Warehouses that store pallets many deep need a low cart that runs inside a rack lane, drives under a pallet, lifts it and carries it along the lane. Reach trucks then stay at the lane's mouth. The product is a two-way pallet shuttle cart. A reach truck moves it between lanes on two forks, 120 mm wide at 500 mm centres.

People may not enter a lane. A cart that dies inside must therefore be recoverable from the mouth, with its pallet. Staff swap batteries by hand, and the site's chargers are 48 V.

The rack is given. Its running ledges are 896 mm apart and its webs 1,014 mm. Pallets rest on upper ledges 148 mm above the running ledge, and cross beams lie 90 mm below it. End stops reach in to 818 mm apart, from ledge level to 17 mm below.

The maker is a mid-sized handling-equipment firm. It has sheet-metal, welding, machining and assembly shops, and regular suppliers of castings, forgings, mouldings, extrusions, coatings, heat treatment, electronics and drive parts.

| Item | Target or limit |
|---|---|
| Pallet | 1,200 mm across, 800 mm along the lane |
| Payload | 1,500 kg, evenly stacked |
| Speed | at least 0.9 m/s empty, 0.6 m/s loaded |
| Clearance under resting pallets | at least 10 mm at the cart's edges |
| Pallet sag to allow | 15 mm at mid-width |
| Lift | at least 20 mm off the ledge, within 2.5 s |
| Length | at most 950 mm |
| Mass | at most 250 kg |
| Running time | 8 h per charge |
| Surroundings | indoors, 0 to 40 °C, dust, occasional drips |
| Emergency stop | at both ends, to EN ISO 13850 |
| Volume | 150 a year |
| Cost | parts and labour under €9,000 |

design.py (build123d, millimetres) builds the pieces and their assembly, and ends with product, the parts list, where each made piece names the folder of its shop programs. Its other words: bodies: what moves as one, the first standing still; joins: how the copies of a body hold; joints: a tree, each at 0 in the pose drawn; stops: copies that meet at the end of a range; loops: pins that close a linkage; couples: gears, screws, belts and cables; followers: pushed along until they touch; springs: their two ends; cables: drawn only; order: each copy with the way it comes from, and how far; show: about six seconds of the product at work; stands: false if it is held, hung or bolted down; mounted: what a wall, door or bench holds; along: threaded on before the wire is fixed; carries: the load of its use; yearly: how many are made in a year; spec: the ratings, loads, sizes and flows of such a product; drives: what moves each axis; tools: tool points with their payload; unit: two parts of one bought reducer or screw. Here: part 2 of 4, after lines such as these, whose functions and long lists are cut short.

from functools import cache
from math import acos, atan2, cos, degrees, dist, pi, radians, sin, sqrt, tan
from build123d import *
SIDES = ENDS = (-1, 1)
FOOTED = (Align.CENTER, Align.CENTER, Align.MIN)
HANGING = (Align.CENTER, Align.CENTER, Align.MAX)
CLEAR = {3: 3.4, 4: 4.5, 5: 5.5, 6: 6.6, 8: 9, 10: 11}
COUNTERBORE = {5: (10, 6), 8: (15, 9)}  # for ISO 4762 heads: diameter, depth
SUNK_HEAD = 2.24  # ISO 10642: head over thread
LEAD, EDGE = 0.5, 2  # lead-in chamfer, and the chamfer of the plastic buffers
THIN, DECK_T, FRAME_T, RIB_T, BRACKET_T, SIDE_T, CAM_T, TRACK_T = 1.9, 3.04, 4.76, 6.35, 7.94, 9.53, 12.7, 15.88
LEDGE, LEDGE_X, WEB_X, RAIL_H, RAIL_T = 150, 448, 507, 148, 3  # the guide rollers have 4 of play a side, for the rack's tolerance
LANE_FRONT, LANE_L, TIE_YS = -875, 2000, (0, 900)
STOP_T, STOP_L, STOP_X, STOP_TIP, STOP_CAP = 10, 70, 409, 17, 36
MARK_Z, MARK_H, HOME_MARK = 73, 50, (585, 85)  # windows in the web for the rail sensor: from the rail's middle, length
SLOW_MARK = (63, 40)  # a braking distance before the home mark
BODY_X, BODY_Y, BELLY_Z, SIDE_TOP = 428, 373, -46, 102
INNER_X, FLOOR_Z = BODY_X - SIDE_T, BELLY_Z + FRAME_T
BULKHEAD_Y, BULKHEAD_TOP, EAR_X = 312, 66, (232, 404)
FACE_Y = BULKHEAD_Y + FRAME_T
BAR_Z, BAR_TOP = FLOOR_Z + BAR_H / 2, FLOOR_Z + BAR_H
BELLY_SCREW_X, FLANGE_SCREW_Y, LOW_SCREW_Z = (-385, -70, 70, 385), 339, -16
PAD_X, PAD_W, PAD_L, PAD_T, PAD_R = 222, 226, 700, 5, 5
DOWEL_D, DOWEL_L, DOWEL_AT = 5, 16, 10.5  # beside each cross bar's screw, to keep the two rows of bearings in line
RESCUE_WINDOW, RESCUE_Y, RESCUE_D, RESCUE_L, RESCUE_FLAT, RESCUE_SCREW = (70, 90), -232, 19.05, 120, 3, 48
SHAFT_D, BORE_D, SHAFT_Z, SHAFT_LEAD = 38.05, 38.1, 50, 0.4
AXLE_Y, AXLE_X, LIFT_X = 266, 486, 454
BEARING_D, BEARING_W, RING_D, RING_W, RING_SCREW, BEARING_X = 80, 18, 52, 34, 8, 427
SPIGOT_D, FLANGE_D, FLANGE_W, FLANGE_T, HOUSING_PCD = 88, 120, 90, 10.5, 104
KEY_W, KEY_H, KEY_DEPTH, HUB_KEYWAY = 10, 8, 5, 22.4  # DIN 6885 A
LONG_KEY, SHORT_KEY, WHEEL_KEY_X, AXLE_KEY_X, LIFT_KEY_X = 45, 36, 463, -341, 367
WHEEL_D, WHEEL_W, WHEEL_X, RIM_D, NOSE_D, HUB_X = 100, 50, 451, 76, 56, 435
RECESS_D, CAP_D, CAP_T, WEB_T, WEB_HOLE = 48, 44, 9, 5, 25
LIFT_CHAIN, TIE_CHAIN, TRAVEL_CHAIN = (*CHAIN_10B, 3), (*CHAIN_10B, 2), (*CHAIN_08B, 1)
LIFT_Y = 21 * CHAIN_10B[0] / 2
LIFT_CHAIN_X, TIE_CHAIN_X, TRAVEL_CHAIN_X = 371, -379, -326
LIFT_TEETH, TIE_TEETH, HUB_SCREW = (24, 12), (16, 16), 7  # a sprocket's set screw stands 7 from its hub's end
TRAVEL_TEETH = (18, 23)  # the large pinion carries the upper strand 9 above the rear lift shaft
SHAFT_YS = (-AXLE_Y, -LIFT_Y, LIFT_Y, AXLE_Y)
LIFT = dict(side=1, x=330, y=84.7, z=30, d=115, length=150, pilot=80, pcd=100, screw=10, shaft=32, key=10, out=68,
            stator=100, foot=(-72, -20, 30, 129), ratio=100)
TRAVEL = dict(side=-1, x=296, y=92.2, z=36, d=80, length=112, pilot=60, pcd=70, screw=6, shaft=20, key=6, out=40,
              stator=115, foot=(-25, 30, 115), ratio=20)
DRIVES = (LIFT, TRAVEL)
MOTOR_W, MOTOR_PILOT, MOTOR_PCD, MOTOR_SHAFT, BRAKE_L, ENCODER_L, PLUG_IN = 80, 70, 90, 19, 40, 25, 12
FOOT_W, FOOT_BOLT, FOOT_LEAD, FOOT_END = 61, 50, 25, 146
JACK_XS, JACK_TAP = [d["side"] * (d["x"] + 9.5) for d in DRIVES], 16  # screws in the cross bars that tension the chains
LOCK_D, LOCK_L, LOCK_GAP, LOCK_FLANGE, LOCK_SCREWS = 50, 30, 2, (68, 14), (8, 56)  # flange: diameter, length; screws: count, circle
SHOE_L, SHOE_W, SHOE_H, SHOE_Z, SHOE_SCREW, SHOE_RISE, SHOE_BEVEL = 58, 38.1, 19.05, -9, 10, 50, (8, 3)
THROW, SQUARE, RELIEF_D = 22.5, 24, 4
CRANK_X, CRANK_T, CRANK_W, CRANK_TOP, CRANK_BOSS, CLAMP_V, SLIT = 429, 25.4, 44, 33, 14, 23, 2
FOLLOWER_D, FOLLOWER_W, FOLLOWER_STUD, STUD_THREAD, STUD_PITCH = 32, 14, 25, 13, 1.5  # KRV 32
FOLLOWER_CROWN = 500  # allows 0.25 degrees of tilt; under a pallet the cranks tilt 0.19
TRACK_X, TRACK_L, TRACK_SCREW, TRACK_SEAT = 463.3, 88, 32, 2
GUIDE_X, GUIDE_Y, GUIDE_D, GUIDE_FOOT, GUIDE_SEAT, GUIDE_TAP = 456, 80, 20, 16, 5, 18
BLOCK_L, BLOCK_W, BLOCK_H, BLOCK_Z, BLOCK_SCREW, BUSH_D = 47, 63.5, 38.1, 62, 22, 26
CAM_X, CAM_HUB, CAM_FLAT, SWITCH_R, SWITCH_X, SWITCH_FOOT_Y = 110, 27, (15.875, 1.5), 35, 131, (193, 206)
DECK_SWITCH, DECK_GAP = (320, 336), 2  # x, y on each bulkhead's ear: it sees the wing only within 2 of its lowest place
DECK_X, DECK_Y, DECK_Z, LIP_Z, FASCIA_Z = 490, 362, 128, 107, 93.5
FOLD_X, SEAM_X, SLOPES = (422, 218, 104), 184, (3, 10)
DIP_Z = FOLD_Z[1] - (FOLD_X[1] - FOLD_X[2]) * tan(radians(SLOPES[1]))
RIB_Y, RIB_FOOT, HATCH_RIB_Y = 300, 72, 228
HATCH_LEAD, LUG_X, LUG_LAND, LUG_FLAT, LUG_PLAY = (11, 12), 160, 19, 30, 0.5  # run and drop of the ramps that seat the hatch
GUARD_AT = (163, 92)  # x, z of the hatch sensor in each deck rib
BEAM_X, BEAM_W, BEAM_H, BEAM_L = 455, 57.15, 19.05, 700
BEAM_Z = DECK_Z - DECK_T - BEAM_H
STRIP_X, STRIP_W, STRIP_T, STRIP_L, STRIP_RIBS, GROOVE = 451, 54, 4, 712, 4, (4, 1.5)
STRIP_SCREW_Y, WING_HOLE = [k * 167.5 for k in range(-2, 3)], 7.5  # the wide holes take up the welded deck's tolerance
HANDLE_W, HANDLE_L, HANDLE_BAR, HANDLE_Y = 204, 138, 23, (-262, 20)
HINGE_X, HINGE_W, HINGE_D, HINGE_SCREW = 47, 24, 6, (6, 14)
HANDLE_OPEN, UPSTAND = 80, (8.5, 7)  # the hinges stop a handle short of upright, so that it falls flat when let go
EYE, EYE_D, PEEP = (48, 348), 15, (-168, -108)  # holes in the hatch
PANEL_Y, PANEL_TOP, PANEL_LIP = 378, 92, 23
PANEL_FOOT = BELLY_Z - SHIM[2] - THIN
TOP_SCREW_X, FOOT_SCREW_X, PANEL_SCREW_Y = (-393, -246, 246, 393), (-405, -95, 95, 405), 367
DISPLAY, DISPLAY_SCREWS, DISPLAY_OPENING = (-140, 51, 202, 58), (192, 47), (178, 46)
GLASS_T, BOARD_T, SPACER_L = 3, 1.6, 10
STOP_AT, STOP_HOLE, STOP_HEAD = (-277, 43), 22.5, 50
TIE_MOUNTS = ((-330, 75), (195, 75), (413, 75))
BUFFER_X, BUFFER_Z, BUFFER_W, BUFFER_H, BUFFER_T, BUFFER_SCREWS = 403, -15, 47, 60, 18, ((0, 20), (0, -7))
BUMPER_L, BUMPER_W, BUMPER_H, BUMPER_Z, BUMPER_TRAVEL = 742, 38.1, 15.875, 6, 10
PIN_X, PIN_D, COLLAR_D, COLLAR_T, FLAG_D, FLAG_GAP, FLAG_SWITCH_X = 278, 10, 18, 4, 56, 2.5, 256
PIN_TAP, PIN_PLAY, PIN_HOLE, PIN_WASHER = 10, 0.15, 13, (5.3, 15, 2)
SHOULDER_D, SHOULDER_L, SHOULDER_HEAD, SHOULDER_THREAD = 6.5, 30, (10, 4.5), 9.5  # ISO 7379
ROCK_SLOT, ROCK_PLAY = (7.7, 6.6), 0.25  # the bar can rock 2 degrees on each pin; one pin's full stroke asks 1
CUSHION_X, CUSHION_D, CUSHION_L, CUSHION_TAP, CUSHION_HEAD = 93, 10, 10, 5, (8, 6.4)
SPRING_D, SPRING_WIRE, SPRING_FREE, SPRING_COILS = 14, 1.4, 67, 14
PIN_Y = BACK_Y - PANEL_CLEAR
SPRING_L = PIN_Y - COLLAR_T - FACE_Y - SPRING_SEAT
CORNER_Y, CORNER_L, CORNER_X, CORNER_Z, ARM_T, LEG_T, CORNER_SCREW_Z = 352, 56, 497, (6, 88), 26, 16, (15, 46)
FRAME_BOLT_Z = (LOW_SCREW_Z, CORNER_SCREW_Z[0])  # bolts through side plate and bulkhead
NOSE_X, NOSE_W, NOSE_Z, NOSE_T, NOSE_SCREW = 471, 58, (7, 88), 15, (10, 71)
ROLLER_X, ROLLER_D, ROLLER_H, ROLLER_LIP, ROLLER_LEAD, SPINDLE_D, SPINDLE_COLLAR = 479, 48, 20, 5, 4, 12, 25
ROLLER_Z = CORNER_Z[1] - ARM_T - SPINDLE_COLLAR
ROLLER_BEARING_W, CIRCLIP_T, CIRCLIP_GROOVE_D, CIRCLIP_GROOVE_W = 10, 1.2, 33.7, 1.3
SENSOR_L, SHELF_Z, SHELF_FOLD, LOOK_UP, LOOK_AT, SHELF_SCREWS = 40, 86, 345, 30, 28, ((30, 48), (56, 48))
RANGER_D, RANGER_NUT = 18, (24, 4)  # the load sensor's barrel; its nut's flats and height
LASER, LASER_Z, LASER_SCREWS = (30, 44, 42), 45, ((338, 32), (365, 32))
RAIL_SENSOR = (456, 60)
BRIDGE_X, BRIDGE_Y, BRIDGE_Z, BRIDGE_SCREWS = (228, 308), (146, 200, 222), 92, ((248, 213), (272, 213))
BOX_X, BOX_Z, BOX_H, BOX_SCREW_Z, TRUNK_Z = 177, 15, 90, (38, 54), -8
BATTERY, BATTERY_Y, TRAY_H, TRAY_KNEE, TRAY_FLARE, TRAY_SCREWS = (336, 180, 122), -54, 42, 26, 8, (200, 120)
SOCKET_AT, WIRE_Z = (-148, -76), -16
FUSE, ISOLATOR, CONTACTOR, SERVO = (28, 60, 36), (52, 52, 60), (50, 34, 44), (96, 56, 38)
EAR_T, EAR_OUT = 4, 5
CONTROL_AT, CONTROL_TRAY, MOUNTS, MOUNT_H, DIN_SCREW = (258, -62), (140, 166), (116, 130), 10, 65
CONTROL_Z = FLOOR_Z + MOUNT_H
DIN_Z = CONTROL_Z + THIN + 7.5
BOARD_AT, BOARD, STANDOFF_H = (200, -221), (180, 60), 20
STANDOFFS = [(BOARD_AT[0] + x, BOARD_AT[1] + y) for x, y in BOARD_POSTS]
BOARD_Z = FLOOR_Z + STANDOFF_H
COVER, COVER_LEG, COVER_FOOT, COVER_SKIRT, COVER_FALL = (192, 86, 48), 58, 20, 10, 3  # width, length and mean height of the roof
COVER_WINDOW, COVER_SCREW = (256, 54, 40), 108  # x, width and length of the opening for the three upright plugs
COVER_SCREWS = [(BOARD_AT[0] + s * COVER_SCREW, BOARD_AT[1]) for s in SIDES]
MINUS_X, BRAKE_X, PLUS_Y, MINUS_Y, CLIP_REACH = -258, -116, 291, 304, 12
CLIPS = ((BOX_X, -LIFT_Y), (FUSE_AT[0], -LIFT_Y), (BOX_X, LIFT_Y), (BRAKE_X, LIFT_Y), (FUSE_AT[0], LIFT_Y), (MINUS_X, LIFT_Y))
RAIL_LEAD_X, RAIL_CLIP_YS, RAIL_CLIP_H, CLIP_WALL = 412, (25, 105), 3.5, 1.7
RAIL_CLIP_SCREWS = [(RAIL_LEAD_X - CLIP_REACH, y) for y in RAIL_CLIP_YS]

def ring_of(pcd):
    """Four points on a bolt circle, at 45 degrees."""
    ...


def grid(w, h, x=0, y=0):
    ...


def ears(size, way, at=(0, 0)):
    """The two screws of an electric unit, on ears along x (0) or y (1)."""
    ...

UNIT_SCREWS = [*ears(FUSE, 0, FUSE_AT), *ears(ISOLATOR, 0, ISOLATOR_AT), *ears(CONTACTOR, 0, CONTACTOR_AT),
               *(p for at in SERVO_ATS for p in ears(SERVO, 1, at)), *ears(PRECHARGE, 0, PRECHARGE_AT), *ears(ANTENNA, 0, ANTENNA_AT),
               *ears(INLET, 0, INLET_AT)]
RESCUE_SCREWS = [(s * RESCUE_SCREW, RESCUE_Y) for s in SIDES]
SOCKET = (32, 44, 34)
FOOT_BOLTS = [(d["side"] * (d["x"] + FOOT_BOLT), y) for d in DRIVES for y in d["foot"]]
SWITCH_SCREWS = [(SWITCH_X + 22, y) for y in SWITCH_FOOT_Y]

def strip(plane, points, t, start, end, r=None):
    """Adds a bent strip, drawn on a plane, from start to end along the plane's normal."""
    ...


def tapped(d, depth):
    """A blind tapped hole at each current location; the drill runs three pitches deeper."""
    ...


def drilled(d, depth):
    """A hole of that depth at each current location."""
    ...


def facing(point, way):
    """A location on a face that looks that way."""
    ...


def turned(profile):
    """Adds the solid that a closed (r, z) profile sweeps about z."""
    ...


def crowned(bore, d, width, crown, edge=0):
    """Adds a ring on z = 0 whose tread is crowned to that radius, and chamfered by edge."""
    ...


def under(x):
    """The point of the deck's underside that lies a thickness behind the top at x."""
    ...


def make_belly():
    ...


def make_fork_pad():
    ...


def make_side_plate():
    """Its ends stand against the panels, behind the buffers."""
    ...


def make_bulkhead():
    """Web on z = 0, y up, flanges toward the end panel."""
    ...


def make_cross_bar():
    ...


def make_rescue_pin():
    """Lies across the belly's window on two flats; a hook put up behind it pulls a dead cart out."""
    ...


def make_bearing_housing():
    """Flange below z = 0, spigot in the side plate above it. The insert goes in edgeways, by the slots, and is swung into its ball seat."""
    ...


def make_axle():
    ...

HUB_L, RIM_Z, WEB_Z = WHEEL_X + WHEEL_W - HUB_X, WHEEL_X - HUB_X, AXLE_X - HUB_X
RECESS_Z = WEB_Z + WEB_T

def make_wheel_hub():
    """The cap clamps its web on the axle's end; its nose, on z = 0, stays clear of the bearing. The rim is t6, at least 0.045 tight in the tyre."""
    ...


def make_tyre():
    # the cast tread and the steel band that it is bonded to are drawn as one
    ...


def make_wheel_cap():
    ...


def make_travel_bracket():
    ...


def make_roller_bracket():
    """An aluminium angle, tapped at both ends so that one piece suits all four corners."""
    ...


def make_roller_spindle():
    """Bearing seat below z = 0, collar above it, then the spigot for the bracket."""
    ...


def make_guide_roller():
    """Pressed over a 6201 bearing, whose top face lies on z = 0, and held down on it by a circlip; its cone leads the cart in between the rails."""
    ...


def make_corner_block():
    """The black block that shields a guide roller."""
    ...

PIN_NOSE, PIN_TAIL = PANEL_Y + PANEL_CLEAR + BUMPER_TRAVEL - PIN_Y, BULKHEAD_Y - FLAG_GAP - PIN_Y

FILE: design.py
def make_bumper_pin():
    """The spring pushes on its collar, below z = 0, until the flag on its tail meets the guide."""
    r, collar = (PIN_D - PIN_PLAY) / 2, (COLLAR_D - PIN_PLAY) / 2
    with BuildPart() as part:
        turned([(0, PIN_TAIL), (r - LEAD, PIN_TAIL), (r, PIN_TAIL + LEAD), (r, -COLLAR_T), (collar, -COLLAR_T), (collar, 0),
                (r, 0), (r, PIN_NOSE - LEAD), (r - LEAD, PIN_NOSE), (0, PIN_NOSE)])
        with Locations((0, 0, PIN_NOSE), facing((0, 0, PIN_TAIL), (0, 0, -1))):
            tapped(5, PIN_TAP)
    return part.part


def make_bumper_flag():
    """Leaves its switch as soon as the bumper is pushed."""
    return make_washer(CLEAR[5], FLAG_D, DECK_T)


def make_bumper_spring():
    return make_washer(SPRING_D - 2 * SPRING_WIRE, SPRING_D, SPRING_L)


def on_slope(run, out=0):
    """Distance from the cart's middle and height of a point on the sensor bracket's slanted tab."""
    a = radians(LOOK_UP)
    return SHELF_FOLD + run * sin(a) + out * cos(a), SHELF_Z - run * cos(a) + out * sin(a)


def make_sensor_bracket():
    """Lies on the bulkhead with z = 0: a shelf for the upward sensor, a slanted tab for the one that looks ahead."""
    t, a = DECK_T, radians(LOOK_UP)
    leg, tip, hole = [(38, 0), (SHELF_Z, 0)], on_slope(LOOK_AT + 16), on_slope(LOOK_AT)
    with BuildPart() as part:
        strip(Plane.YZ, [*leg, (SHELF_Z, 20)], t, -16, EYE[0] + 18)
        strip(Plane.YZ, [*leg, (SHELF_Z, EYE[1] + 12 - FACE_Y)], t, EYE[0] - 18, EYE[0] + 18)
        strip(Plane.YZ, [*leg, (SHELF_Z, SHELF_FOLD - FACE_Y), (tip[1], tip[0] - FACE_Y)], t, -16, 16)
        with Locations(facing((EYE[0], SHELF_Z, EYE[1] - FACE_Y), (0, 1, 0))):
            drilled(12, t)
        with Locations(facing((0, hole[1], hole[0] - FACE_Y), (0, sin(a), cos(a)))):
            drilled(RANGER_D, t)
        with Locations(*((x, z, t) for x, z in SHELF_SCREWS)):
            drilled(CLEAR[5], t)
    return part.part


# ---------------------------------------------------------------- trays

def make_battery_tray():
    """Its flared walls lead the pack on to the socket."""
    t, (w, l) = THIN, (v / 2 + 1 + THIN for v in BATTERY[:2])
    socket_y, gap = SOCKET_AT[1] - BATTERY_Y, SOCKET[1] / 2 + 12  # the left wall is open for the socket's leads
    wall = lambda at: [(at, 0), (at, TRAY_KNEE), (at + TRAY_FLARE * at / abs(at), TRAY_H)]
    with BuildPart() as part:
        Box(2 * w - 4 * t, 2 * l - 4 * t, t, align=FOOTED)
        strip(Plane.YZ, [*wall(-l)[::-1], *wall(l)], t, 3 * t - w, w - 3 * t)
        strip(Plane.XZ, [(0, 0), *wall(w)], t, 3 * t - l, l - 3 * t)
        for start, end in ((3 * t - l, -socket_y - gap), (gap - socket_y, l - 3 * t)):
            strip(Plane.XZ, [*wall(-w)[::-1], (0, 0)], t, start, end)
        with Locations(*((x, y, t) for x, y in (*grid(*TRAY_SCREWS), *ears(SOCKET, 1, (SOCKET_AT[0], socket_y))))):
            drilled(CLEAR[4], t)
    return part.part


def make_control_tray():
    t, (w, l) = THIN, (v / 2 for v in CONTROL_TRAY)
    with BuildPart() as part:
        strip(Plane.XZ, [(-w, 14), (-w, 0), (w, 0), (w, 14)], t, -l, l)
        with Locations(*((x, y, t) for x, y in grid(*MOUNTS)), *((0, e * DIN_SCREW, t) for e in ENDS)):
            drilled(CLEAR[4], t)
    return part.part


ROOF = Plane((0, 0, COVER[2]), x_dir=(0, 1, 0), z_dir=(cos(radians(COVER_FALL)), 0, sin(radians(COVER_FALL))))


def make_board_cover():
    """A roof between the deck's seam and the distribution board. It falls away from the plugs' opening; its skirts drip beyond the sockets."""
    t, w, l, h = THIN, COVER[0] / 2, COVER[1] / 2, COVER[2]
    rise, foot = w * tan(radians(COVER_FALL)), w + COVER_FOOT
    with BuildPart() as part:
        strip(Plane.XZ, [(-foot, 0), (-w, 0), (-w, h - rise), (w, h + rise), (w, 0), (foot, 0)], t, -COVER_LEG / 2, COVER_LEG / 2)
        strip(ROOF, [(-l, -COVER_SKIRT), (-l, 0), (l, 0), (l, -COVER_SKIRT)], t, 2 * t - w, w - 2 * t)
        with BuildSketch(Plane(ROOF.origin, x_dir=ROOF.z_dir, z_dir=ROOF.y_dir)):
            with Locations((COVER_WINDOW[0] - BOARD_AT[0], 0)):
                RectangleRounded(*COVER_WINDOW[1:], 5)
        extrude(amount=t, mode=Mode.SUBTRACT)
        with Locations(*((s * COVER_SCREW, 0, t) for s in SIDES)):
            drilled(CLEAR[4], t)
    return part.part


def make_cable_bridge():
    """Carries the control wires over the rear lift shaft; they are tied to the holes in its shelf."""
    t, (tip, wall, heel) = THIN, BRIDGE_Y
    with BuildPart() as part:
        strip(Plane.YZ, [(tip, BRIDGE_Z), (wall, BRIDGE_Z), (wall, FLOOR_Z), (heel, FLOOR_Z)], t, *BRIDGE_X)
        with Locations((sum(BRIDGE_X) / 2, (tip + wall) / 2, BRIDGE_Z + t)):
            with GridLocations(14, 30, 5, 2):
                drilled(6, t)
        with Locations(*((x, y, FLOOR_Z + t) for x, y in BRIDGE_SCREWS)):
            drilled(CLEAR[4], t)
    return part.part


# ---------------------------------------------------------------- standard parts

@cache
def make_screw(standard, d, length):
    """ISO 4762 cap, ISO 7380 button, ISO 10642 countersunk or ISO 4026 set screw."""
    r, tip = d / 2, min(0.1 * d, 0.6)
    if standard == "ISO4762":
        head, key = {3: (2.75, 2.5), 4: (3.5, 3), 5: (4.25, 4), 6: (5, 5), 8: (6.5, 6), 10: (8, 8)}[d]
        top, shape = d, [(r, 0), (head, 0), (head, 0.9 * d), (head - 0.09 * d, d)]
    elif standard == "ISO7380":
        head, key = {3: (2.85, 2), 4: (3.8, 2.5), 5: (4.75, 3), 6: (5.25, 4), 8: (7, 5), 10: (8.75, 6)}[d]
        top = 0.55 * d
        shape = [(r, 0), (head, 0), (head, 0.15 * top), (0.75 * head, 0.62 * top), (0.45 * head, top)]
    elif standard == "ISO10642":
        key, top, shape = {5: 3, 10: 6}[d], 0, [(r, -0.62 * d), (SUNK_HEAD * d / 2, 0)]
    else:
        key, top, shape = r, 0, [(r, 0)]
    with BuildPart() as part:
        turned([(0, -length), (r - tip, -length), (r, tip - length), *shape, (0, top)])
        with BuildSketch(Plane.XY.offset(top)):
            RegularPolygon(key / 2, 6, major_radius=False)
        extrude(amount=-(0.55 if standard == "ISO4762" else 0.35) * d, mode=Mode.SUBTRACT)
    return part.part


def make_jack_screw(length):
    """ISO 4017 M8."""
    with BuildPart() as part:
        with BuildSketch():
            RegularPolygon(13 / 2, 6, major_radius=False)
        extrude(amount=5.3)
        turned([(0, -length), (3.4, -length), (4, 0.6 - length), (4, 0), (0, 0)])
    return part.part


def make_shoulder_screw():
    """ISO 7379, M5; its shoulder stands on z = 0."""
    r, head, top = SHOULDER_D / 2, SHOULDER_HEAD[0] / 2, SHOULDER_L + SHOULDER_HEAD[1]
    with BuildPart() as part:
        turned([(0, -SHOULDER_THREAD), (2, -SHOULDER_THREAD), (2.5, LEAD - SHOULDER_THREAD), (2.5, 0), (r, 0), (r, SHOULDER_L),
                (head, SHOULDER_L), (head, top - LEAD), (head - LEAD, top), (0, top)])
        with BuildSketch(Plane.XY.offset(top)):
            RegularPolygon(1.5, 6, major_radius=False)
        extrude(amount=-2.5, mode=Mode.SUBTRACT)
    return part.part


def make_dowel():
    """ISO 2338."""
    with BuildPart() as part:
        Cylinder(DOWEL_D / 2, DOWEL_L, align=FOOTED)
        chamfer(part.edges().filter_by(GeomType.CIRCLE), LEAD)
    return part.part


def make_cushion():
    """A rubber buffer whose tapped base lies on z = 0."""
    with BuildPart() as part:
        Cylinder(CUSHION_D / 2, CUSHION_L, align=HANGING)
        drilled(4, CUSHION_TAP)
    return part.part


@cache
def make_nut(d, flats, high, collar=0):
    with BuildPart() as part:
        with BuildSketch():
            RegularPolygon(flats / 2, 6, major_radius=False)
        extrude(amount=high)
        if collar:
            Cylinder(0.45 * flats, high + collar, align=FOOTED)
        Hole(d / 2)
    return part.part


@cache
def make_washer(bore, outside, t):
    with BuildPart() as part:
        Cylinder(outside / 2, t, align=FOOTED)
        Hole(bore / 2)
    return part.part


@cache
def make_key(length):
    with BuildPart() as part:
        with BuildSketch():
            SlotOverall(length, KEY_W)
        extrude(amount=KEY_H)
    return part.part


def make_bearing_outer():
    """Insert bearing with a spherical outside, seals and balls; its flush face lies on z = 0."""
    r, seal, lip = BEARING_D / 2, RING_D / 2 + 0.05, BEARING_D / 2 - 6
    with BuildPart() as part:
        turned([(seal, -0.5), (lip, -0.5), (lip, 0), (r + 1, 0), (r + 1, -BEARING_W), (lip, -BEARING_W), (lip, 0.5 - BEARING_W), (seal, 0.5 - BEARING_W)])
        with Locations((0, 0, -BEARING_W / 2)):
            Sphere(r, mode=Mode.INTERSECT)
    return part.part


SET_Z = RING_SCREW - RING_W


def make_bearing_inner():
    # one of its two set screws is drawn
    with BuildPart() as part:
        Cylinder(RING_D / 2, RING_W, align=HANGING)
        chamfer(part.edges().sort_by(Axis.Z)[0], 1)
        Hole(BORE_D / 2)
        with Locations(facing((0, RING_D / 2, SET_Z), (0, 1, 0))):
            drilled(RING_SCREW, RING_D / 2)
    return part.part


def make_roller_bearing_outer():
    with BuildPart() as part:
        turned([(9.55, 0.3), (12.5, 0.3), (12.5, 0), (16, 0), (16, 10), (12.5, 10), (12.5, 9.7), (9.55, 9.7)])
    return part.part


def make_roller_circlip():
    """As it sits in its groove, below z = 0, with its gap toward +y."""
    r, back, tip, gap = CIRCLIP_GROOVE_D / 2, 3.2, 1.8, 7
    eyes = PolarLocations(r - 2.5, 2, start_angle=66, angular_range=96).local_locations
    with BuildPart() as part:
        with BuildSketch():
            Circle(r)
            with Locations((0, (back - tip) / 2)):
                Circle(r - (back + tip) / 2, mode=Mode.SUBTRACT)
            with Locations(*eyes):
                Circle(2.9)
                Circle(1.25, mode=Mode.SUBTRACT)
            Circle(r, mode=Mode.INTERSECT)
            Rectangle(gap, r, align=(Align.CENTER, Align.MIN), mode=Mode.SUBTRACT)
        extrude(amount=-CIRCLIP_T)
    return part.part


def pitch_r(chain, teeth):
    return chain[0] / 2 / sin(pi / teeth)


def strands(chain):
    """Where each strand lies, from the chain's middle."""
    *_, wide, _, count = chain
    return [(k - (count - 1) / 2) * wide for k in range(count)]


def make_sprocket(chain, teeth, bore, key, hub_d, hub_l):
    """Rows of teeth about z = 0, hub toward -z, a tooth gap toward +y; with a key, its keyway toward +y and a set screw toward +x."""
    r, seat, w = pitch_r(chain, teeth), chain[1] / 2 + 0.03, chain[5]
    top = strands(chain)[-1] + w / 2
    with BuildPart() as part:
        with BuildSketch(*(Plane.XY.offset(z) for z in strands(chain))):
            Circle(r + 0.35 * chain[1])
            with PolarLocations(r, teeth, start_angle=90):
                Circle(seat, mode=Mode.SUBTRACT)
                Polygon((-0.45 * seat, -0.89 * seat), (seat, -1.62 * seat), (seat, 1.62 * seat), (-0.45 * seat, 0.89 * seat),
                        align=None, mode=Mode.SUBTRACT)
        extrude(amount=w / 2, both=True)
        with Locations((0, 0, top)):
            Cylinder(hub_d / 2, hub_l, align=HANGING)
            drilled(bore, hub_l)
        if key:
            with Locations((0, 0, top)):
                Box(key, bore / 2 + 3.325, hub_l, align=(Align.CENTER, Align.MIN, Align.MAX), mode=Mode.SUBTRACT)
            with Locations(facing((hub_d / 2, 0, top - hub_l + HUB_SCREW), (1, 0, 0))):
                drilled(6, hub_d / 2)
    return part.part


def make_locking_bush():
    """Its sleeve fills the hub above z = 0; the screws in its flange draw two slit cones together, which squeeze shaft and hub."""
    # cones and screws are drawn as one
    (flange_d, flange_l), (count, pcd) = LOCK_FLANGE, LOCK_SCREWS
    bore, sleeve, back = SHAFT_D / 2, LOCK_D / 2, -LOCK_GAP - flange_l
    with BuildPart() as part:
        turned([(bore, back), (flange_d / 2, back), (flange_d / 2, -LOCK_GAP), (sleeve + 3, -LOCK_GAP), (sleeve + 3, 0), (sleeve, 0),
                (sleeve, LOCK_L - LEAD), (sleeve - LEAD, LOCK_L), (bore, LOCK_L)])
        with Locations((0, 0, back)), PolarLocations(pcd / 2, count):
            Cylinder(5, 6, align=HANGING)
        with BuildSketch(Plane.XY.offset(back - 6)):
            with PolarLocations(pcd / 2, count):
                RegularPolygon(2.5, 6, major_radius=False)
        extrude(amount=3.3, mode=Mode.SUBTRACT)
    return part.part


def chain_pins(chain, teeth, a, b):
    """The pins of a chain round sprockets at a and b, one of them on top of a, and the turn that brings a gap of b under one."""
    (ra, rb), line = (pitch_r(chain, n) for n in teeth), atan2(b[1] - a[1], b[0] - a[0])
    half = acos((ra - rb) / dist(a, b))
    on = lambda c, r, angle: (c[0] + r * cos(angle), c[1] + r * sin(angle))
    wrap_a, wrap_b = teeth[0] * (1 - half / pi), teeth[1] * half / pi
    links = round(wrap_a + wrap_b + 2 * dist(a, b) * sin(half) / chain[0])
    run, first = (links - wrap_a - wrap_b) / 2, (pi / 2 - line - half) * teeth[0] / (2 * pi) % 1
    pins = []
    for k in (first + n for n in range(links)):
        if k <= wrap_a:
            pins.append(on(a, ra, line + half + 2 * pi * k / teeth[0]))
        elif wrap_a + run <= k <= links - run:
            angle = line - half + 2 * pi * (k - wrap_a - run) / teeth[1]
            pins.append(on(b, rb, angle))
        else:
            lower = k < wrap_a + run
            p, q = (on(c, r, line + (-half if lower else half)) for c, r in ((a, ra), (b, rb)))
            share = (k - wrap_a if lower else links - k) / run
            pins.append((p[0] + (q[0] - p[0]) * share, p[1] + (q[1] - p[1]) * share))
    return pins, (degrees(angle) - 90) % (360 / teeth[1])


LIFT_PINS, LIFT_TURN = chain_pins(LIFT_CHAIN, LIFT_TEETH, (-LIFT_Y, SHAFT_Z), (LIFT["y"], LIFT["z"]))
TIE_PINS, _ = chain_pins(TIE_CHAIN, TIE_TEETH, (-LIFT_Y, SHAFT_Z), (LIFT_Y, SHAFT_Z))
TRAVEL_PINS, TRAVEL_TURN = chain_pins(TRAVEL_CHAIN, TRAVEL_TEETH, (AXLE_Y, SHAFT_Z), (TRAVEL["y"], TRAVEL["z"]))


def make_chain(chain, pins):
    _, roller, inside, high, wide, *_ = chain
    links = [Location(((p[0] + q[0]) / 2, (p[1] + q[1]) / 2), degrees(atan2(q[1] - p[1], q[0] - p[0])))
             for p, q in zip(pins, pins[1:] + pins[:1])]
    with BuildPart() as part:
        with BuildSketch(*(Plane.XY.offset(z + side) for z in strands(chain) for side in (inside / 2, -wide / 2))):
            with Locations(*pins):
                Circle(high / 2)
            with Locations(*links):
                Rectangle(chain[0] / 2, 0.7 * high)
        extrude(amount=(wide - inside) / 2)
        with Locations(*((*pin, z) for pin in pins for z in strands(chain))):
            Cylinder(roller / 2, inside)
    return part.part


def make_follower_stud():
    with BuildPart() as part:
        turned([(0, -FOLLOWER_STUD), (5.2, -FOLLOWER_STUD), (6, 0.8 - FOLLOWER_STUD), (6, 0), (11.5, 0), (11.5, FOLLOWER_W + 1.2),
                (0, FOLLOWER_W + 1.2)])
        with BuildSketch(Plane.XY.offset(FOLLOWER_W + 1.2)):
            RegularPolygon(3, 6, major_radius=False)
        extrude(amount=-6, mode=Mode.SUBTRACT)
    return part.part


def make_cam_roller():
    with BuildPart() as part:
        crowned(23.1, FOLLOWER_D, FOLLOWER_W, FOLLOWER_CROWN)
    return part.part


def make_gearbox(drive):
    """Output face on z = 0, with its pilot; the motor's adaptor at the back."""
    back, r = -drive["length"], drive["d"] / 2
    with BuildPart() as part:
        turned([(0, 4), (drive["pilot"] / 2 - LEAD, 4), (drive["pilot"] / 2, 4 - LEAD), (drive["pilot"] / 2, 0), (r - 1, 0), (r, -1),
                (r, -30), (r - 1, -30), (r - 1, back + 42), (r, back + 42), (r, back + 28), (0, back + 28)])
        with BuildSketch(Plane.XY.offset(back)):
            RectangleRounded(MOTOR_W, MOTOR_W, 6)
        extrude(amount=28)
        with Locations((0, 0, 4)):
            drilled(drive["shaft"] + 10.1, drive["length"] + 4)
        with Locations((0, 0, -30)):
            drilled(0.7 * drive["d"] + 0.1, drive["length"] - 72)
        with Locations((0, 0, back + 4)):
            drilled(MOTOR_PILOT + 0.04, 4)
        with Locations(*ring_of(drive["pcd"])):
            drilled(drive["screw"], 18)
        with Locations(*((x, y, back + 14) for x, y in ring_of(MOTOR_PCD))):
            drilled(6, 14)
    return part.part


def make_gearbox_output(drive):
    """Planet carrier and output shaft, with its key."""
    r, carrier, back = drive["shaft"] / 2, 0.35 * drive["d"], 42.5 - drive["length"]
    with BuildPart() as part:
        turned([(0, back), (carrier, back), (carrier, -30.1), (r + 5, -30.1), (r + 5, 5), (r - 0.01, 5), (r - 0.01, drive["out"] - 1),
                (r - 1, drive["out"]), (0, drive["out"])])
        with BuildSketch(Plane.XZ):
            with Locations((0, drive["out"] / 2 + 3)):
                SlotOverall(drive["out"] - 12, drive["key"], rotation=90)
        extrude(amount=-r - 3)
    return part.part


def make_gearbox_input(drive):
    """The sun pinion's keyed hub, from the adaptor's face on z = 0."""
    with BuildPart() as part:
        turned([(MOTOR_SHAFT / 2, 6), (drive["shaft"] / 2 + 5, 6), (drive["shaft"] / 2 + 5, 42), (0, 42), (0, 35), (MOTOR_SHAFT / 2, 35)])
        Box(6, MOTOR_SHAFT / 2 + 2.8, 35, align=(Align.CENTER, Align.MIN, Align.MIN), mode=Mode.SUBTRACT)
    return part.part


def motor_section():
    """The motor's square body, with a channel at each corner for its screws."""
    with BuildSketch() as section:
        Rectangle(MOTOR_W, MOTOR_W)
        with Locations(*grid(MOTOR_W, MOTOR_W)):
            RectangleRounded(30, 30, 6.5, mode=Mode.SUBTRACT)
    return section.sketch


def make_motor(drive):
    """Flange on z = 0; stator, and the socket for power and brake on top."""
    with BuildPart() as part:
        with BuildSketch():
            RectangleRounded(MOTOR_W, MOTOR_W, 6)
            with Locations(*ring_of(MOTOR_PCD)):
                Circle(CLEAR[6] / 2, mode=Mode.SUBTRACT)
        extrude(amount=-10)
        extrude(motor_section(), amount=-drive["stator"])
        Cylinder(MOTOR_PILOT / 2, 3, align=FOOTED)
        with Locations((0, MOTOR_W / 2 + 6, PLUG_IN - drive["stator"])):
            Box(30, 14, 18)
        with Locations((0, 0, 3)):
            drilled(20.1, drive["stator"] + 3)
        with Locations((0, 0, -18)):
            drilled(43, drive["stator"] - 30)
    return part.part


def make_rotor(drive):
    back = -drive["stator"]
    with BuildPart() as part:
        turned([(0, 35), (MOTOR_SHAFT / 2 - LEAD, 35), (MOTOR_SHAFT / 2, 35 - LEAD), (MOTOR_SHAFT / 2, 4), (10, 4), (10, -18.1), (21, -18.1),
                (21, back + 12.1), (10, back + 12.1), (10, back - BRAKE_L), (4, back - BRAKE_L), (4, back - BRAKE_L - 12), (0, back - BRAKE_L - 12)])
        with BuildSketch(Plane.XZ):
            with Locations((0, 20)):
                SlotOverall(25, 6, rotation=90)
        extrude(amount=-MOTOR_SHAFT / 2 - 2.5)
    return part.part


def make_brake():
    with BuildPart() as part:
        extrude(motor_section(), amount=-BRAKE_L)
        Hole(10.05)
    return part.part


def make_encoder():
    with BuildPart() as part:
        Cylinder(37, ENCODER_L, align=HANGING)
        chamfer(part.edges().sort_by(Axis.Z)[0], 3)
        with Locations((0, MOTOR_W / 2 + 3, -ENCODER_L + PLUG_IN)):
            Box(30, 20, 14)
        drilled(21, 14)
    return part.part


def make_hinge_leaf(fixed):
    """A flush hinge about the x axis: the fixed leaf lies under the hatch, the other in its slot; an upstand stops the handle."""
    a, (back, high) = radians(HANDLE_OPEN), UPSTAND
    with BuildPart() as part:
        if fixed:
            with Locations((0, -4, -DECK_T)):
                Box(HINGE_W, 20, 1.8, align=(Align.CENTER, Align.MAX, Align.MAX))
            with BuildSketch(Plane.YZ):
                Polygon((-back, high), (-back, -DECK_T), *((z / tan(a) - FRAME_T / sin(a), z) for z in (-DECK_T, high)), align=None)
            extrude(amount=HINGE_W / 2, both=True)
            with Locations(*((s * (HINGE_W / 2 - 2.5), 0, 0) for s in SIDES)):
                Cylinder(HINGE_D / 2 - 0.1, 5, rotation=(0, 90, 0))
                with Locations((0, 0, -1)):
                    Box(5, 3.5, DECK_T + 0.8, align=(Align.CENTER, Align.MAX, Align.MAX))
            with Locations((0, -3, -DECK_T - 0.2)):
                Box(HINGE_W, 2, 1.6, align=(Align.CENTER, Align.MAX, Align.MAX))
            Cylinder(1.5, HINGE_W - 2, rotation=(0, 90, 0))
        else:
            Cylinder(HINGE_D / 2 - 0.1, HINGE_W - 10.2, rotation=(0, 90, 0))
            Box(HINGE_W - 10.2, 5, 2, align=(Align.CENTER, Align.MIN, Align.MAX))
            with Locations((0, 4, 0)):
                Box(HINGE_W - 2, 16, 2, align=(Align.CENTER, Align.MIN, Align.MAX))
            Cylinder(1.55, HINGE_W, rotation=(0, 90, 0), mode=Mode.SUBTRACT)
            with Locations(*((s * HINGE_SCREW[0], HINGE_SCREW[1]) for s in SIDES)):
                drilled(CLEAR[3], 2)
    return part.part


def make_stop_button():
    """Mushroom head on a barrel for the 22 mm panel hole of IEC 60947-5-1."""
    r = STOP_HEAD / 2
    with BuildPart() as part:
        turned([(0, -14), (11, -14), (11, 0), (15, 0), (15, 9), (12, 11), (12, 19), (r - 1, 21), (r, 23), (r, 28), (r - 2, 31),
                (r - 8, 33.5), (r - 16, 35), (0, 35.5)])
    return part.part


def make_stop_contacts():
    with BuildPart() as part:
        Cylinder(15, 14, align=HANGING)
        with Locations((0, 0, -14)):
            Box(36, 30, 28, align=HANGING)
        drilled(22, 14)
    return part.part


def make_sensor(d=12):
    """M12 x 1 or M18 x 1 barrel, its face on z = 0 and its lead at the back."""
    r = d / 2
    with BuildPart() as part:
        turned([(0, 0), (r - 0.8, 0), (r, -0.8), (r, 6 - SENSOR_L), (4.5, 6 - SENSOR_L), (4.5, -SENSOR_L), (0, -SENSOR_L)])
    return part.part

def make_laser():
    """Lies against the bulkhead's end flange with z = 0; x along the lane."""
    with BuildPart() as part:
        with BuildSketch():
            with Locations((0, LASER_Z)):
                RectangleRounded(*LASER[1:], 3)
            with Locations(*((y - LASER_Y, z) for y, z in LASER_SCREWS)):
                Circle(CLEAR[4] / 2, mode=Mode.SUBTRACT)
        extrude(amount=LASER[0])
    return part.part


LASER_Y = sum(y for y, _ in LASER_SCREWS) / 2
PORTS = dict(load=(324, 26), hatch=(348, 46), pallet=(346, 26), stop=(334, 12), display=(346, 0), bumper=(346, -12), deck=(324, -12), laser=(334, -24))


def make_junction_box():
    """Sockets on both sides; the trunk leaves its back."""
    with BuildPart() as part:
        with Locations((0, BOX_Z)):
            Box(24, BOX_H, 36, align=FOOTED)
        with Locations(*((0, z, y - FACE_Y) for y, z in PORTS.values())):
            Cylinder(4.5, 44, rotation=(0, 90, 0))
        with Locations((0, TRUNK_Z)):
            Cylinder(6.5, 10, align=HANGING)
        with Locations(*((0, z, 36) for z in BOX_SCREW_Z)):
            drilled(CLEAR[4], 36)
    return part.part


def make_unit(size, way, lid=0):
    """An electric unit on a foot with two ears; lid: height of a narrower top."""
    w, l, h = size
    with BuildPart() as part:
        with BuildSketch():
            RectangleRounded(w + 4 * EAR_OUT * (1 - way), l + 4 * EAR_OUT * way, 3)
            with Locations(*ears(size, way)):
                Circle(CLEAR[4] / 2, mode=Mode.SUBTRACT)
        extrude(amount=EAR_T)
        with BuildSketch():
            RectangleRounded(w, l, 3)
        extrude(amount=h)
        if lid:
            Cylinder(min(w, l) / 2 - 3, h + lid, align=FOOTED)
    return part.part


def make_isolator():
    with BuildPart() as part:
        add(make_unit(ISOLATOR, 0, 6))
        with Locations((0, 0, ISOLATOR[2] + 6)):
            Box(10, 42, 16, align=FOOTED)
    return part.part


def make_belly_unit(size, d):
    """The antenna's radome or the rescue socket's cap looks down through the belly, and stays above the fork pads' faces."""
    with BuildPart() as part:
        add(make_unit(size, 0))
        Cylinder(d / 2, FRAME_T + PAD_T - 1, align=HANGING)
    return part.part


def make_servo_drive():
    with BuildPart() as part:
        add(make_unit(SERVO, 1))
        with Locations(*((s * 32.5, -6, SERVO[2]) for s in SIDES)):
            Box(20, 16, 10, align=FOOTED)
        with Locations((0, 0, SERVO[2])):
            with GridLocations(6, 0, 6, 1):
                Box(2, SERVO[1] - 8, 8, align=FOOTED)
    return part.part


def make_battery():
    """Steel case with a carrying bow; its contacts meet the socket in a pocket underneath."""
    w, l, h = BATTERY
    with BuildPart() as part:
        Box(w, l, h, align=FOOTED)
        chamfer(part.edges(), 3)
        with Locations((SOCKET_AT[0], SOCKET_AT[1] - BATTERY_Y)):
            Box(SOCKET[0] + 2 * TRAY_FLARE + 2, SOCKET[1] + 4 * EAR_OUT + 2, SOCKET[2], align=FOOTED, mode=Mode.SUBTRACT)
        with Locations(*grid(*TRAY_SCREWS)):
            Cylinder(8, 4, align=FOOTED, mode=Mode.SUBTRACT)
        with Locations((0, 0, h)):
            Box(130, 80, 35, align=HANGING, mode=Mode.SUBTRACT)
            Box(140, 20, 10, align=HANGING)
    return part.part


def make_din_rail():
    """TS 35 x 7.5 to EN 60715, its top on z = 0."""
    half = [(13.5, -7.5), (13.5, -1), (17.5, -1), (17.5, 0), (12.5, 0), (12.5, -6.5)]
    with BuildPart() as part:
        with BuildSketch(Plane.XZ):
            Polygon(*half, *((-x, z) for x, z in reversed(half)), align=None)
        extrude(amount=CONTROL_TRAY[1] / 2 - 2, both=True)
        with Locations(*((0, e * DIN_SCREW, -6.5) for e in ENDS)):
            drilled(CLEAR[4], 1)
    return part.part


DIN_STEP, DIN_TOP = 38, 55


def make_din_unit(width):
    """A housing to DIN 43880, whose clips catch under the rail's lips."""
    half = [(17.6, 0), (17.6, -1.05), (17, -1.05), (17.6, -4), (19, -4), (19, 4), (21, 4), (21, -4), (45, -4), (45, DIN_STEP),
            (22.5, DIN_STEP), (22.5, DIN_TOP)]
    with BuildPart() as part:
        with BuildSketch(Plane.XZ):
            Polygon(*half, *((-x, z) for x, z in reversed(half)), align=None)
        extrude(amount=width / 2, both=True)
    return part.part


def make_pillar(d, flats, high, round_body=False):
    """A standoff or rubber mount: a stud below z = 0, a tapped hole on top."""
    with BuildPart() as part:
        with BuildSketch():
            Circle(flats / 2) if round_body else RegularPolygon(flats / 2, 6, major_radius=False)
        extrude(amount=high)
        Cylinder(d / 2, 4, align=HANGING)
        with Locations((0, 0, high)):
            drilled(d, 6)
    return part.part


def make_cable_clip(bore, high):
    with BuildPart() as part:
        with BuildSketch(Plane.XZ):
            with Locations((0, high)):
                Circle(bore / 2 + CLIP_WALL)
            Rectangle(CLIP_REACH + 5, 1.5, align=(Align.MIN, Align.MIN))
            with Locations((0, high)):
                Circle(bore / 2, mode=Mode.SUBTRACT)
        extrude(amount=5, both=True)
        with Locations((CLIP_REACH, 0, 1.5)):
            drilled(CLEAR[4], 1.5)
    return part.part


def make_tie_mount():
    with BuildPart() as part:
        Box(9, 18, 9, align=HANGING)
        drilled(5, 9)
        with Locations((0, -6, -5)):
            Box(9, 2.5, 5, mode=Mode.SUBTRACT)
    return part.part


def make_rail():
    """The wheels run on the lower ledge; pallets rest on the upper one. Windows in the web mark the lane's ends."""
    top = RAIL_H
    with BuildPart() as part:
        strip(Plane.XZ, [(WEB_X + 42, top - 15), (WEB_X + 42, top), (WEB_X, top), (WEB_X, 0), (LEDGE_X, 0), (LEDGE_X, -15)],
              RAIL_T, -LANE_L / 2, LANE_L / 2, r=2)
        with BuildSketch(Plane.YZ.offset(WEB_X)):
            for y, length in (HOME_MARK, SLOW_MARK):
                with Locations(*((e * y, MARK_Z) for e in ENDS)):
                    RectangleRounded(length, MARK_H, 3)
        extrude(amount=RAIL_T, mode=Mode.SUBTRACT)
    return part.part


def make_rail_stop():
    """The bent flat that closes a rail's end; its foot reaches in to meet the cart's buffer."""
    with BuildPart() as part:
        strip(Plane.XZ, [(WEB_X + STOP_CAP, RAIL_H), (WEB_X, RAIL_H), (WEB_X, 0), (STOP_X, 0)], STOP_T, -STOP_L / 2, STOP_L / 2, r=5)
        with Locations((STOP_X + STOP_T / 2, 0)):
            Box(STOP_T, STOP_L, STOP_TIP, align=HANGING)
    return part.part


def make_rail_tie():
    """The rack's cross beam, with a stool under each rail."""
    with BuildPart() as part:
        with Locations((0, 0, -LEDGE)):
            Box(2 * WEB_X + 40, 50, 60, align=FOOTED)
        with Locations(*((s * (LEDGE_X + 34), 0, -LEDGE) for s in SIDES)):
            Box(50, 50, LEDGE - RAIL_T, align=FOOTED)
    return part.part


# ---------------------------------------------------------------- places

def spot(x, y, z):
    """A point of the cart in the product's frame."""
    return [x, y, z + LEDGE]


def on(x, y, z, turn=0):
    return Location(spot(x, y, z), (0, 0, turn))


def beneath(x, y, z):
    return Location(spot(x, y, z), (180, 0, 0))


def at_side(s, x, y=0, z=0, way=1):
    """At x from the middle on side s, with y up and z outward (way = -1: inward)."""
    return Plane(spot(s * x, y, z), x_dir=(0, s * way, 0), z_dir=(s * way, 0, 0)).location


def at_end(e, x, y, z, way=1):
    """At y from the middle toward end e, with y up and z outward (way = -1: inward)."""
    return Plane(spot(x, e * y, z), x_dir=(-e * way, 0, 0), z_dir=(0, e * way, 0)).location


def outward(s):
    return 90 - 90 * s


FLIP, ABOVE, ACROSS = Rot(0, 180, 0), Rot(-90, 0, 0), Rot(0, 90, 0)
CORNERS = [(s, e) for s in SIDES for e in ENDS]
bearings = [at_side(s, BEARING_X, y, SHAFT_Z) for s in SIDES for y in SHAFT_YS]
housings = [p * Pos(0, 0, INNER_X - BEARING_X) for p in bearings]
wheels = [at_side(s, HUB_X, e * AXLE_Y, SHAFT_Z) * Rot(0, 0, 90) for s, e in CORNERS]
frame_nuts = [at_side(s, INNER_X - FRAME_T, e * CORNER_Y, z, -1) for z in FRAME_BOLT_Z for s, e in CORNERS]
flange_bolts = [(x, e * FLANGE_SCREW_Y) for e in ENDS for x in BELLY_SCREW_X]
din_bolts = [(CONTROL_AT[0], CONTROL_AT[1] + e * DIN_SCREW) for e in ENDS]
shoe_screws = [at_side(-1, BODY_X, e * SHOE_SCREW, SHOE_Z) for e in ENDS]
JACKS = [(-1, JACK_XS[0], FOOT_LEAD - min(LIFT["foot"]), 100), (1, JACK_XS[1], FOOT_END, 50)]  # end, x, the foot's edge, length
lift_jack, travel_jack = [at_end(e, x, edge + length, BAR_Z) for e, x, edge, length in JACKS]
cranks = [at_side(s, CRANK_X, e * LIFT_Y, SHAFT_Z) for s, e in CORNERS]
followers = [at_side(s, CRANK_X + CRANK_T, e * LIFT_Y, SHAFT_Z - THROW) for s, e in CORNERS]
rollers = [on(s * ROLLER_X, e * CORNER_Y, ROLLER_Z) for s, e in CORNERS]
roller_bearings = [p * Pos(0, 0, -ROLLER_BEARING_W) for p in rollers]
hinges = [on(s * HINGE_X, y, DIP_Z) for y in HANDLE_Y for s in SIDES]
SLOPE = radians(SLOPES[1])
lugs = [Plane(spot(s * under(LUG_X)[0], e * (RIB_Y - RIB_T / 2 - LUG_PLAY), under(LUG_X)[1]), x_dir=(0, e, 0),
              z_dir=(e * cos(SLOPE), 0, e * s * sin(SLOPE))).location * Pos(0, 0, -CAM_T / 2) for s, e in CORNERS]
pins = [at_end(e, s * PIN_X, PIN_Y, BUMPER_Z) for e in ENDS for s in SIDES]
bars = [at_end(e, 0, PIN_Y + PIN_NOSE + PIN_WASHER[2] + ROCK_PLAY, BUMPER_Z) for e in ENDS]
displays = [at_end(e, DISPLAY[0], PANEL_Y, DISPLAY[1]) for e in ENDS]
buffers = [at_end(e, s * BUFFER_X, PANEL_Y, BUFFER_Z) for e in ENDS for s in SIDES]
lift_face, travel_face = faces = [at_side(d["side"], d["x"], d["y"], d["z"]) for d in DRIVES]
lift_motor, travel_motor = motors = [p * Pos(0, 0, -d["length"]) for p, d in zip(faces, DRIVES)]
lift_output, travel_output = lift_face * Rot(0, 0, LIFT_TURN), travel_face * Rot(0, 0, -TRAVEL_TURN)
SPROCKETS = {  # chain, teeth, bore, key, hub diameter, hub length
    "Lift sprocket": (LIFT_CHAIN, LIFT_TEETH[0], BORE_D, KEY_W, 60, 60),
    "Lift pinion": (LIFT_CHAIN, LIFT_TEETH[1], LIFT["shaft"], LIFT["key"], 44, 57),
    "Tie sprocket": (TIE_CHAIN, TIE_TEETH[0], LOCK_D, 0, 64, LOCK_L),
    "Axle sprocket": (TRAVEL_CHAIN, TRAVEL_TEETH[0], BORE_D, KEY_W, 56, SHORT_KEY),
    "Travel pinion": (TRAVEL_CHAIN, TRAVEL_TEETH[1], TRAVEL["shaft"], TRAVEL["key"], 45, 25),
}
sprockets = [
    ("Lift sprocket", at_side(1, LIFT_CHAIN_X, -LIFT_Y, SHAFT_Z)),
    ("Lift pinion", lift_output * Pos(0, 0, LIFT_CHAIN_X - LIFT["x"])),
    *(("Tie sprocket", at_side(-1, -TIE_CHAIN_X, e * LIFT_Y, SHAFT_Z)) for e in ENDS),
    ("Axle sprocket", at_side(-1, -TRAVEL_CHAIN_X, AXLE_Y, SHAFT_Z, -1)),
    ("Travel pinion", travel_output * Pos(0, 0, -TRAVEL_CHAIN_X - TRAVEL["x"])),
]


def hub_end(name):
    chain, *_, hub_l = SPROCKETS[name]
    return strands(chain)[-1] + chain[5] / 2 - hub_l


def hub_screw_z(name):
    return hub_end(name) + HUB_SCREW


def hub_screw_r(name):
    """Where the set screw's tip bears."""
    bore = SPROCKETS[name][2]
    return (SHAFT_D if bore == BORE_D else bore) / 2


# Each sensor: the place of its face, and how far behind that its lock nut begins
pallet_sensors = [(on(-e * EYE[0], e * EYE[1], SHELF_Z + 4), 4 + DECK_T) for e in ENDS]
GUARD_Y = RIB_Y - RIB_T / 2 + LUG_PLAY
hatch_sensors = [(at_end(e, GUARD_AT[0], GUARD_Y, GUARD_AT[1], -1), RIB_T - LUG_PLAY) for e in ENDS]
load_sensors = [(at_end(e, 0, *on_slope(LOOK_AT, 8)) * Rot(-LOOK_UP, 0, 0), 8 - RANGER_NUT[1]) for e in ENDS]
DECK_FACE = under(DECK_SWITCH[0])[1] - DECK_GAP
deck_switches = [(on(-e * DECK_SWITCH[0], e * DECK_SWITCH[1], DECK_FACE), DECK_FACE - PANEL_TOP + THIN - 6) for e in ENDS]
bumper_switches = [(at_end(e, s * FLAG_SWITCH_X, BULKHEAD_Y - 1, BUMPER_Z, -1), 1 + FRAME_T) for e in ENDS for s in SIDES]
SWITCH_FACE = CAM_X + CAM_T + 2
lift_switches = [(at_side(1, SWITCH_FACE, LIFT_Y, SHAFT_Z + s * SWITCH_R, -1), SWITCH_X + DECK_T - SWITCH_FACE) for s in SIDES]
rail_sensor = at_side(1, RAIL_SENSOR[0], 0, RAIL_SENSOR[1])
sensor_nuts = [*(p * Pos(0, 0, -back) * FLIP for p, back in (*pallet_sensors, *deck_switches, *bumper_switches, *lift_switches)),
               rail_sensor * Pos(0, 0, BODY_X - RAIL_SENSOR[0]), *(p * Pos(0, 0, -back) * FLIP for p, back in hatch_sensors)]

CAP, BUTTON, SUNK, SET = "ISO4762", "ISO7380", "ISO10642", "ISO4026"
# Every screw that has no lock nut, and each cam roller stud, goes in with medium thread locker.
SCREWS = {  # standard, thread, length, places
    "Belly screw": (BUTTON, 6, 12, [beneath(x, e * LIFT_Y, BELLY_Z) for e in ENDS for x in BELLY_SCREW_X]),
    "Flange bolt": (BUTTON, 6, 20, [beneath(x, y, BELLY_Z) for x, y in flange_bolts]),
    "Shoe screw": (CAP, 8, 25, [p * Pos(0, 0, 1.6) for p in shoe_screws]),
    "Rescue screw": (BUTTON, 8, 20, [beneath(x, y, BELLY_Z) for x, y in RESCUE_SCREWS]),
    "Bar screw": (CAP, 8, 25, [at_side(s, BODY_X, e * LIFT_Y, BAR_Z) for s, e in CORNERS]),
    "Bulkhead screw": (CAP, 8, 25, [at_side(s, BODY_X, e * CORNER_Y, LOW_SCREW_Z) for s, e in CORNERS]),
    "Corner bolt": (CAP, 8, 40, [at_side(s, BODY_X + LEG_T, e * CORNER_Y, CORNER_SCREW_Z[0]) for s, e in CORNERS]),
    "Corner screw": (CAP, 8, 25, [at_side(s, BODY_X + LEG_T, e * CORNER_Y, CORNER_SCREW_Z[1]) for s, e in CORNERS]),
    "Housing screw": (CAP, 8, 20, [p * Pos(u, v, -FLANGE_T) * FLIP for p in housings for u, v in ring_of(HOUSING_PCD)]),
    "Bearing set screw": (SET, RING_SCREW, 8, [p * Pos(0, SHAFT_D / 2 + 8, SET_Z) * ABOVE for p in bearings]),
    "Hub set screw": (SET, 6, 8, [*(p * Pos(hub_screw_r(n) + 8, 0, hub_screw_z(n)) * ACROSS for n, p in sprockets if SPROCKETS[n][3]),
                                  on(CAM_X + CAM_T / 2, LIFT_Y, SHAFT_Z + SHAFT_D / 2 - CAM_FLAT[1] + 8)]),
    "Wheel screw": (SUNK, 10, 30, [p * Pos(0, 0, RECESS_Z + CAP_T) for p in wheels]),
    "Crank screw": (CAP, 8, 40, [p * Pos(CRANK_W / 2, CLAMP_V, CRANK_T / 2) * ACROSS for p in cranks]),
    "Block screw": (CAP, 8, 55, [at_side(s, BODY_X + BLOCK_L, e * GUIDE_Y + k * BLOCK_SCREW, BLOCK_Z + BLOCK_H / 2)
                                 for s, e in CORNERS for k in SIDES]),
    "Beam screw": (CAP, 8, 20, [on(s * x, e * y, BEAM_Z + BEAM_H - COUNTERBORE[8][1]) for s, e in CORNERS
                                for x, y in ((GUIDE_X, GUIDE_Y), (TRACK_X, LIFT_Y - TRACK_SCREW), (TRACK_X, LIFT_Y + TRACK_SCREW))]),
    "Collar screw": (BUTTON, 8, 16, [beneath(s * GUIDE_X, e * GUIDE_Y, GUIDE_FOOT - 2) for s, e in CORNERS]),
    "Strip screw": (SUNK, 5, 16, [on(s * STRIP_X, y, DECK_Z + STRIP_T) for s in SIDES for y in STRIP_SCREW_Y]),
    "Hinge screw": (BUTTON, 3, 6, [p * Pos(s * HINGE_SCREW[0], HINGE_SCREW[1], -2) * FLIP for p in hinges for s in SIDES]),
    "Spindle screw": (BUTTON, 6, 12, [p * q for q in (Pos(0, 0, SPINDLE_COLLAR + ARM_T + 1.6), Pos(0, 0, -11.6) * FLIP) for p in rollers]),
    "Corner block screw": (CAP, 5, 20, [at_end(e, s * NOSE_X + k * NOSE_SCREW[0], CORNER_Y + CORNER_L / 2 + NOSE_T - COUNTERBORE[5][1], NOSE_SCREW[1])
                                        for e in ENDS for s in SIDES for k in SIDES]),
    "Lift gearbox screw": (BUTTON, 10, 20, [lift_face * Pos(u, v, BRACKET_T) for u, v in ring_of(LIFT["pcd"])]),
    "Travel gearbox screw": (CAP, 6, 16, [travel_face * Pos(u, v, BRACKET_T) for u, v in ring_of(TRAVEL["pcd"])]),
    "Motor screw": (CAP, 6, 20, [p * Pos(u, v, -10) * FLIP for p in motors for u, v in ring_of(MOTOR_PCD)]),
    "Foot bolt": (BUTTON, 8, 25, [beneath(x, y, BELLY_Z) for x, y in FOOT_BOLTS]),
    "Panel screw": (BUTTON, 4, 8, [*(on(x, e * PANEL_SCREW_Y, PANEL_TOP) for e in ENDS for x in TOP_SCREW_X),
                                   *(beneath(x, e * PANEL_SCREW_Y, PANEL_FOOT) for e in ENDS for x in FOOT_SCREW_X)]),
    "Buffer screw": (CAP, 5, 25, [p * Pos(u, v, BUFFER_T - COUNTERBORE[5][1]) for p in buffers for u, v in BUFFER_SCREWS]),
    "Display screw": (BUTTON, 3, 8, [p * Pos(u, v, GLASS_T) for p in displays for u, v in grid(*DISPLAY_SCREWS)]),
    "Board screw": (BUTTON, 3, 6, [*(p * Pos(u, v, -THIN - SPACER_L - BOARD_T) * FLIP for p in displays for u, v in grid(*DISPLAY_SCREWS)),
                                   *(on(x, y, BOARD_Z + BOARD_T) for x, y in STANDOFFS)]),
    "Tie mount screw": (BUTTON, 5, 10, [at_end(e, x, PANEL_Y, z) for e in ENDS for x, z in TIE_MOUNTS]),
    "Cushion screw": (CAP, 4, 30, [p * Pos(s * CUSHION_X, 0, BUMPER_W - CUSHION_HEAD[1]) for p in bars for s in SIDES]),
    "Flag screw": (CAP, 5, 10, [p * Pos(0, 0, PIN_TAIL - DECK_T) * FLIP for p in pins]),
    "Shelf screw": (BUTTON, 5, 8, [at_end(e, -e * x, FACE_Y + DECK_T, z) for e in ENDS for x, z in SHELF_SCREWS]),
    "Laser screw": (CAP, 4, 35, [at_side(-1, INNER_X - FRAME_T - LASER[0] - 0.8, e * y, z, -1) for e in ENDS for y, z in LASER_SCREWS]),
    "Box screw": (CAP, 4, 40, [at_end(e, BOX_X, FACE_Y + 36, z) for e in ENDS for z in BOX_SCREW_Z]),
    "Tray screw": (BUTTON, 4, 6, [on(x, y, FLOOR_Z + THIN) for x, y in (*grid(*TRAY_SCREWS, 0, BATTERY_Y), *BRIDGE_SCREWS, *COVER_SCREWS)]),
    "Clip screw": (BUTTON, 4, 6, [on(x, y, FLOOR_Z + 1.5) for x, y in RAIL_CLIP_SCREWS]),
    "Switch screw": (CAP, 4, 8, [on(x, y, FLOOR_Z + DECK_T + 0.8) for x, y in SWITCH_SCREWS]),
    "Socket screw": (CAP, 4, 10, [on(x, y, FLOOR_Z + THIN + EAR_T) for x, y in ears(SOCKET, 1, SOCKET_AT)]),
    "Unit screw": (CAP, 4, 8, [*(on(x, y, FLOOR_Z + EAR_T) for x, y in UNIT_SCREWS), *(on(x + CLIP_REACH, y, BAR_TOP + 1.5) for x, y in CLIPS)]),
    "Control screw": (BUTTON, 4, 6, [on(x, y, CONTROL_Z + THIN) for x, y in grid(*MOUNTS, *CONTROL_AT)]),
    "Rail screw": (BUTTON, 4, 10, [on(x, y, DIN_Z - 6.5) for x, y in din_bolts]),
}


def screws(name):
    *size, places = SCREWS[name]
    return placed(make_screw(*size), places)


def placed(piece, places):
    return [p * piece for p in places]


if __name__ == "__main__":
    sprocket = {name: make_sprocket(*sizes) for name, sizes in SPROCKETS.items()}
    sensor, brake, encoder = make_sensor(), make_brake(), make_encoder()
    key_z = SHAFT_Z + SHAFT_D / 2 - KEY_DEPTH
    assembly = Compound(children=[
        *placed(make_rail(), [on(0, LANE_FRONT + LANE_L / 2, 0, outward(s)) for s in SIDES]),  # Rail
        *placed(make_rail_stop(), [on(0, LANE_FRONT + (LANE_L + e * (LANE_L + STOP_L)) / 2, 0, outward(s)) for e, s in CORNERS]),  # Rail stop
        *placed(make_rail_tie(), [on(0, y, 0) for y in TIE_YS]),  # Rail tie
        on(0, 0, BELLY_Z) * make_belly(),  # Belly-1
        *placed(make_fork_pad(), [on(s * PAD_X, 0, BELLY_Z - PAD_T) for s in SIDES]),  # Fork pad
        *placed(make_side_plate(), [at_side(s, INNER_X) for s in SIDES]),  # Side plate
        *placed(make_bulkhead(), [at_end(e, 0, BULKHEAD_Y, 0) for e in ENDS]),  # Bulkhead
        *placed(make_cross_bar(), [on(0, e * LIFT_Y, BAR_Z) for e in ENDS]),  # Cross bar
        *placed(make_dowel(), [at_side(s, INNER_X - DOWEL_L / 2, e * LIFT_Y + s * DOWEL_AT, BAR_Z) for s, e in CORNERS]),  # Frame dowel
        on(0, RESCUE_Y, FLOOR_Z + RESCUE_D / 2 - RESCUE_FLAT) * make_rescue_pin(),  # Rescue pin-1
        *placed(make_bearing_housing(), housings),  # Bearing housing
        *placed(make_bearing_outer(), bearings),  # Bearing outer ring
        *placed(make_bearing_inner(), bearings),  # Bearing inner ring
        *placed(make_axle(), [on(0, e * AXLE_Y, SHAFT_Z) for e in ENDS]),  # Axle
        *placed(make_key(SHORT_KEY), [*(on(s * WHEEL_KEY_X, e * AXLE_Y, key_z) for s, e in CORNERS), on(AXLE_KEY_X, AXLE_Y, key_z)]),  # Axle key
        *placed(make_wheel_hub(), wheels),  # Wheel hub
        *placed(make_tyre(), [p * Pos(0, 0, RIM_Z) for p in wheels]),  # Tyre
        *placed(make_wheel_cap(), [p * Pos(0, 0, RECESS_Z) for p in wheels]),  # Wheel cap
        *placed(make_roller_bracket(), [on(s * BODY_X, e * CORNER_Y, 0, outward(s)) for s, e in CORNERS]),  # Roller bracket
        *placed(make_roller_spindle(), rollers),  # Roller spindle
        *placed(make_guide_roller(), rollers),  # Guide roller
        *placed(make_roller_bearing_outer(), roller_bearings),  # Roller bearing outer ring
        *placed(make_washer(12, 19, ROLLER_BEARING_W), roller_bearings),  # Roller bearing inner ring
        *placed(make_roller_circlip(), roller_bearings),  # Roller circlip
        *placed(make_washer(6.4, 18, 1.6), [p * Pos(0, 0, z) for z in (SPINDLE_COLLAR + ARM_T, -11.6) for p in rollers]),  # Spindle washer
        *placed(make_corner_block(), [at_end(e, s * NOSE_X, CORNER_Y + CORNER_L / 2, 0) for e in ENDS for s in SIDES]),  # Corner block
        at_side(-1, TRAVEL["x"]) * make_travel_bracket(),  # Travel bracket-1
        travel_face * make_gearbox(TRAVEL),  # Travel gearbox-1
        travel_output * make_gearbox_output(TRAVEL),  # Travel gearbox output-1
        travel_motor * make_gearbox_input(TRAVEL),  # Travel gearbox input-1
        travel_motor * make_motor(TRAVEL),  # Travel motor-1
        travel_motor * make_rotor(TRAVEL),  # Travel rotor-1
        travel_motor * Pos(0, 0, -TRAVEL["stator"]) * brake,  # Travel brake-1
        travel_motor * Pos(0, 0, -TRAVEL["stator"] - BRAKE_L) * encoder,  # Travel encoder-1
